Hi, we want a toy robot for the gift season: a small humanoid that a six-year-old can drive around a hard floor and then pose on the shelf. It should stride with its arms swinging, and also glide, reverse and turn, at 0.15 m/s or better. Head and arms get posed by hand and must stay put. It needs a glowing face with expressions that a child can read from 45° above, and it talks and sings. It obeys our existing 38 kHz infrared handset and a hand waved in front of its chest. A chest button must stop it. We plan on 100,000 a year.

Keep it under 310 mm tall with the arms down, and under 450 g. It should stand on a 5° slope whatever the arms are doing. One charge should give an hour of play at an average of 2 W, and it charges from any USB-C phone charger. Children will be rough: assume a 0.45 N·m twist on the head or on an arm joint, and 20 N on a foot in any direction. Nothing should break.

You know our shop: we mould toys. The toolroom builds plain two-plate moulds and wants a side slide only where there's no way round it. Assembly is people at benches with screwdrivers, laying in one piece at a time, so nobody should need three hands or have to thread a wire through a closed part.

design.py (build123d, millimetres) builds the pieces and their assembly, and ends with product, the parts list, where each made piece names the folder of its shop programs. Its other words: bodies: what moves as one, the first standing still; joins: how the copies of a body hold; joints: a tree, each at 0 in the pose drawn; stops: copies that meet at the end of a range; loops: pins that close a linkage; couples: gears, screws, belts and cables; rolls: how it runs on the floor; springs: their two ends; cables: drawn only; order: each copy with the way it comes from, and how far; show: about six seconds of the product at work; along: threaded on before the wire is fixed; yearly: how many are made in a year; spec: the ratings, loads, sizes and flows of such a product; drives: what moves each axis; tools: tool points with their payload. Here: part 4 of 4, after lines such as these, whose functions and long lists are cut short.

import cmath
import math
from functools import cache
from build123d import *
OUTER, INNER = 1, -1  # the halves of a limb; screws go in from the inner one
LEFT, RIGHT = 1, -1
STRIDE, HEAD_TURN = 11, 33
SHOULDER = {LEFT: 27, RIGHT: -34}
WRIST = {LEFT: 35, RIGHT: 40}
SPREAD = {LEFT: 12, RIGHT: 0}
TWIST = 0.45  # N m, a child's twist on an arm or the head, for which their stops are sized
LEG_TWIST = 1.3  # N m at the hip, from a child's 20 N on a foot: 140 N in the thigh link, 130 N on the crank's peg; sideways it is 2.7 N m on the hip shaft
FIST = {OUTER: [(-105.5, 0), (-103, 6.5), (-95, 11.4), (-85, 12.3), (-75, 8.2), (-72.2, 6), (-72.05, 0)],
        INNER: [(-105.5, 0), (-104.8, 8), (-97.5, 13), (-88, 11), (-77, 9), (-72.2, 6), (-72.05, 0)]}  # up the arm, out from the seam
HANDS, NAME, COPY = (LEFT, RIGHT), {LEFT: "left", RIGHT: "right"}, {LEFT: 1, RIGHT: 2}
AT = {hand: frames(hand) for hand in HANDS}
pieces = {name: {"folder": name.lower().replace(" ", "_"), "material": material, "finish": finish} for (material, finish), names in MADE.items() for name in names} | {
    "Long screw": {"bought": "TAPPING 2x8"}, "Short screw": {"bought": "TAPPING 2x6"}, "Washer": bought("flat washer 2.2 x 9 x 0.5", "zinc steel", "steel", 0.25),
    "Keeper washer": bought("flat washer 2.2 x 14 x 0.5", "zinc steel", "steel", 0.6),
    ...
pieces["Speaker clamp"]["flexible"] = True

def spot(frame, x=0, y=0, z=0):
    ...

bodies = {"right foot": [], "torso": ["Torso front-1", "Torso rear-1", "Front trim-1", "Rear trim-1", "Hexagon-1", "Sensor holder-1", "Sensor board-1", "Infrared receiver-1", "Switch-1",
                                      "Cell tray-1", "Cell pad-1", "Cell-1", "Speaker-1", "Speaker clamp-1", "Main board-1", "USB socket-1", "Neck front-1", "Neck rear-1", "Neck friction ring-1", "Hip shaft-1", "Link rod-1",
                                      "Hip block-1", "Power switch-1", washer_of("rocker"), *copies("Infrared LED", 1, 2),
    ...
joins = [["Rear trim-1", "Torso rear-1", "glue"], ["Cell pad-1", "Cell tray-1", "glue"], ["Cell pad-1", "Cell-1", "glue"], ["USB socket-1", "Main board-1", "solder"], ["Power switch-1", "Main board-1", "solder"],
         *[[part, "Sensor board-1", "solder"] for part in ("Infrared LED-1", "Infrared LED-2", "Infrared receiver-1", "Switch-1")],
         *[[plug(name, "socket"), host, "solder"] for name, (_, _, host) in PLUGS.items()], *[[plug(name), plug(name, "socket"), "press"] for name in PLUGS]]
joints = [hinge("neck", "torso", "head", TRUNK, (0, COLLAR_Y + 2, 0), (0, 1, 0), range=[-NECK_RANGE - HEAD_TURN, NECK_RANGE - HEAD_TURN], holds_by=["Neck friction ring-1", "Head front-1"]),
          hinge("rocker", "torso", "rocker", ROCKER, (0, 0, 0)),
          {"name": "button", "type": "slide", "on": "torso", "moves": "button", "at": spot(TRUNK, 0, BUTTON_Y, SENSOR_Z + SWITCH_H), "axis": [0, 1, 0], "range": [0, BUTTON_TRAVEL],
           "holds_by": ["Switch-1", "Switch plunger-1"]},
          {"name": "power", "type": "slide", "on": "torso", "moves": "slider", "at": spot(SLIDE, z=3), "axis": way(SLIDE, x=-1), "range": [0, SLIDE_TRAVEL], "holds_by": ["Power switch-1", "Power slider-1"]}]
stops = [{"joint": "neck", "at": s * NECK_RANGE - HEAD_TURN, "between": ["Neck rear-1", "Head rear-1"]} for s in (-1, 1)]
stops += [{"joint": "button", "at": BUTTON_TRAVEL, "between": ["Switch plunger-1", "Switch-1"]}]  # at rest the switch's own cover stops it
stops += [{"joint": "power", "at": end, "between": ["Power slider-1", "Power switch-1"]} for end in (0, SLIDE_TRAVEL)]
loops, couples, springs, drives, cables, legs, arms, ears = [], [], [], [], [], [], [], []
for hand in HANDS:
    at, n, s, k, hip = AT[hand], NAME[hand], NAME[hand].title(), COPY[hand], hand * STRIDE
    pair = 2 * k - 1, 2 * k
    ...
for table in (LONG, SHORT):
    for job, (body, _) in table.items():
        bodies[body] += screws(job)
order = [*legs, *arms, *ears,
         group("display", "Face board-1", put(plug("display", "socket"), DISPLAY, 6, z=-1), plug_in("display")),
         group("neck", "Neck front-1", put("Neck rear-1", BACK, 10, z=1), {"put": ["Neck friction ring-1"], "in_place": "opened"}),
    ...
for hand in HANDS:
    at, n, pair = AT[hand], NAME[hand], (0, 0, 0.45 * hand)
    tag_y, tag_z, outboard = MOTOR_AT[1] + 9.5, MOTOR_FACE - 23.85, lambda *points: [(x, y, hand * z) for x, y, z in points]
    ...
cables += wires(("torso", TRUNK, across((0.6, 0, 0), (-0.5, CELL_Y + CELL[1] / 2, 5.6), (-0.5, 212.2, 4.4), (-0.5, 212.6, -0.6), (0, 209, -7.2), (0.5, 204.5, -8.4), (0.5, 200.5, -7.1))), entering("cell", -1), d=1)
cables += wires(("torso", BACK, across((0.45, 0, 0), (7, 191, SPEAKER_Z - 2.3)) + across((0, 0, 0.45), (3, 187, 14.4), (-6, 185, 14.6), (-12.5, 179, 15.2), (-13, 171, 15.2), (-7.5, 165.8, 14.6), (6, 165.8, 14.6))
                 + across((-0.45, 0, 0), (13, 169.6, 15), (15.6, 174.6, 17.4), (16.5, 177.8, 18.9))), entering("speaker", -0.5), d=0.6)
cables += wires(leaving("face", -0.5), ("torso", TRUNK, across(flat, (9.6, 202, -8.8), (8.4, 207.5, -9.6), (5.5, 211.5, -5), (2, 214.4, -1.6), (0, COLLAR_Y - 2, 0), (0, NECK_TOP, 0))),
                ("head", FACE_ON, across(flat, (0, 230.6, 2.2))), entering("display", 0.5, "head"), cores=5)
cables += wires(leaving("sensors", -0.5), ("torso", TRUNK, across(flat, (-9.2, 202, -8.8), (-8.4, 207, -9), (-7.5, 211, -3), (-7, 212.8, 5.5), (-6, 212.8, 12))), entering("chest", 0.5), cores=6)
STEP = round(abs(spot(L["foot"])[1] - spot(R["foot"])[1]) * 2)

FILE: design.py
show = [{"move": {"left hip": -2 * STRIDE, "neck": -HEAD_TURN, "left arm spread": -SPREAD[LEFT], "left wrist": -WRIST[LEFT]}, "seconds": 0.8},
        {"move": {"left hip": 0, "roll": STEP, "left shoulder": -SHOULDER[LEFT], "left elbow": -50, "right elbow": -50}, "seconds": 0.8},
        {"move": {"left hip": -2 * STRIDE, "neck": -2 * HEAD_TURN}, "seconds": 0.8},
        {"move": {"left hip": 0, "roll": 2 * STEP, "right shoulder": -SHOULDER[RIGHT], "right wrist": -WRIST[RIGHT]}, "seconds": 0.8},
        {"move": {"left hip": -STRIDE, "roll": 5 * STEP, "neck": -HEAD_TURN, "left shoulder": 45, "right shoulder": 100, "left arm spread": 20, "right arm spread": 30}, "seconds": 1.6},
        {"move": {"left hip": 0, "roll": 6 * STEP, **dict.fromkeys(["neck"] + [f"{NAME[h]} {j}" for h in HANDS for j in ("shoulder", "arm spread", "elbow", "wrist")], 0)}, "seconds": 1.2}]

product = {
    "name": "2.0 walking and gliding toy robot", "yearly": 100000, "pieces": pieces, "bodies": bodies, "joins": joins, "joints": joints, "stops": stops, "loops": loops,
    "couples": couples, "springs": springs, "drives": drives, "cables": cables, "order": order,
    "rolls": {"along": [0, -1, 0], "wheels": [[f"{NAME[h]} {joint}", f"{part}-{2 * COPY[h]}"] for h in HANDS for joint, part in (("wheels", "Tyre"), ("idlers", "Idler"))]},
    "show": show,
    "tools": [{"on": f"{NAME[h].title()} fist back-1", "at": spot(AT[h]["hand"], y=FIST[OUTER][0][0]), "payload_kg": 0} for h in HANDS],
    "spec": {"size": [None, None, 275], "grams": 400, "volts": 3.7, "watts": 2, "run_hours": 1,
             "loads": [{"joint": joint, "newton_metres": TWIST} for joint in ("neck", "left arm spread", "left elbow")] + [{"joint": "left hip", "newton_metres": LEG_TWIST}]}}
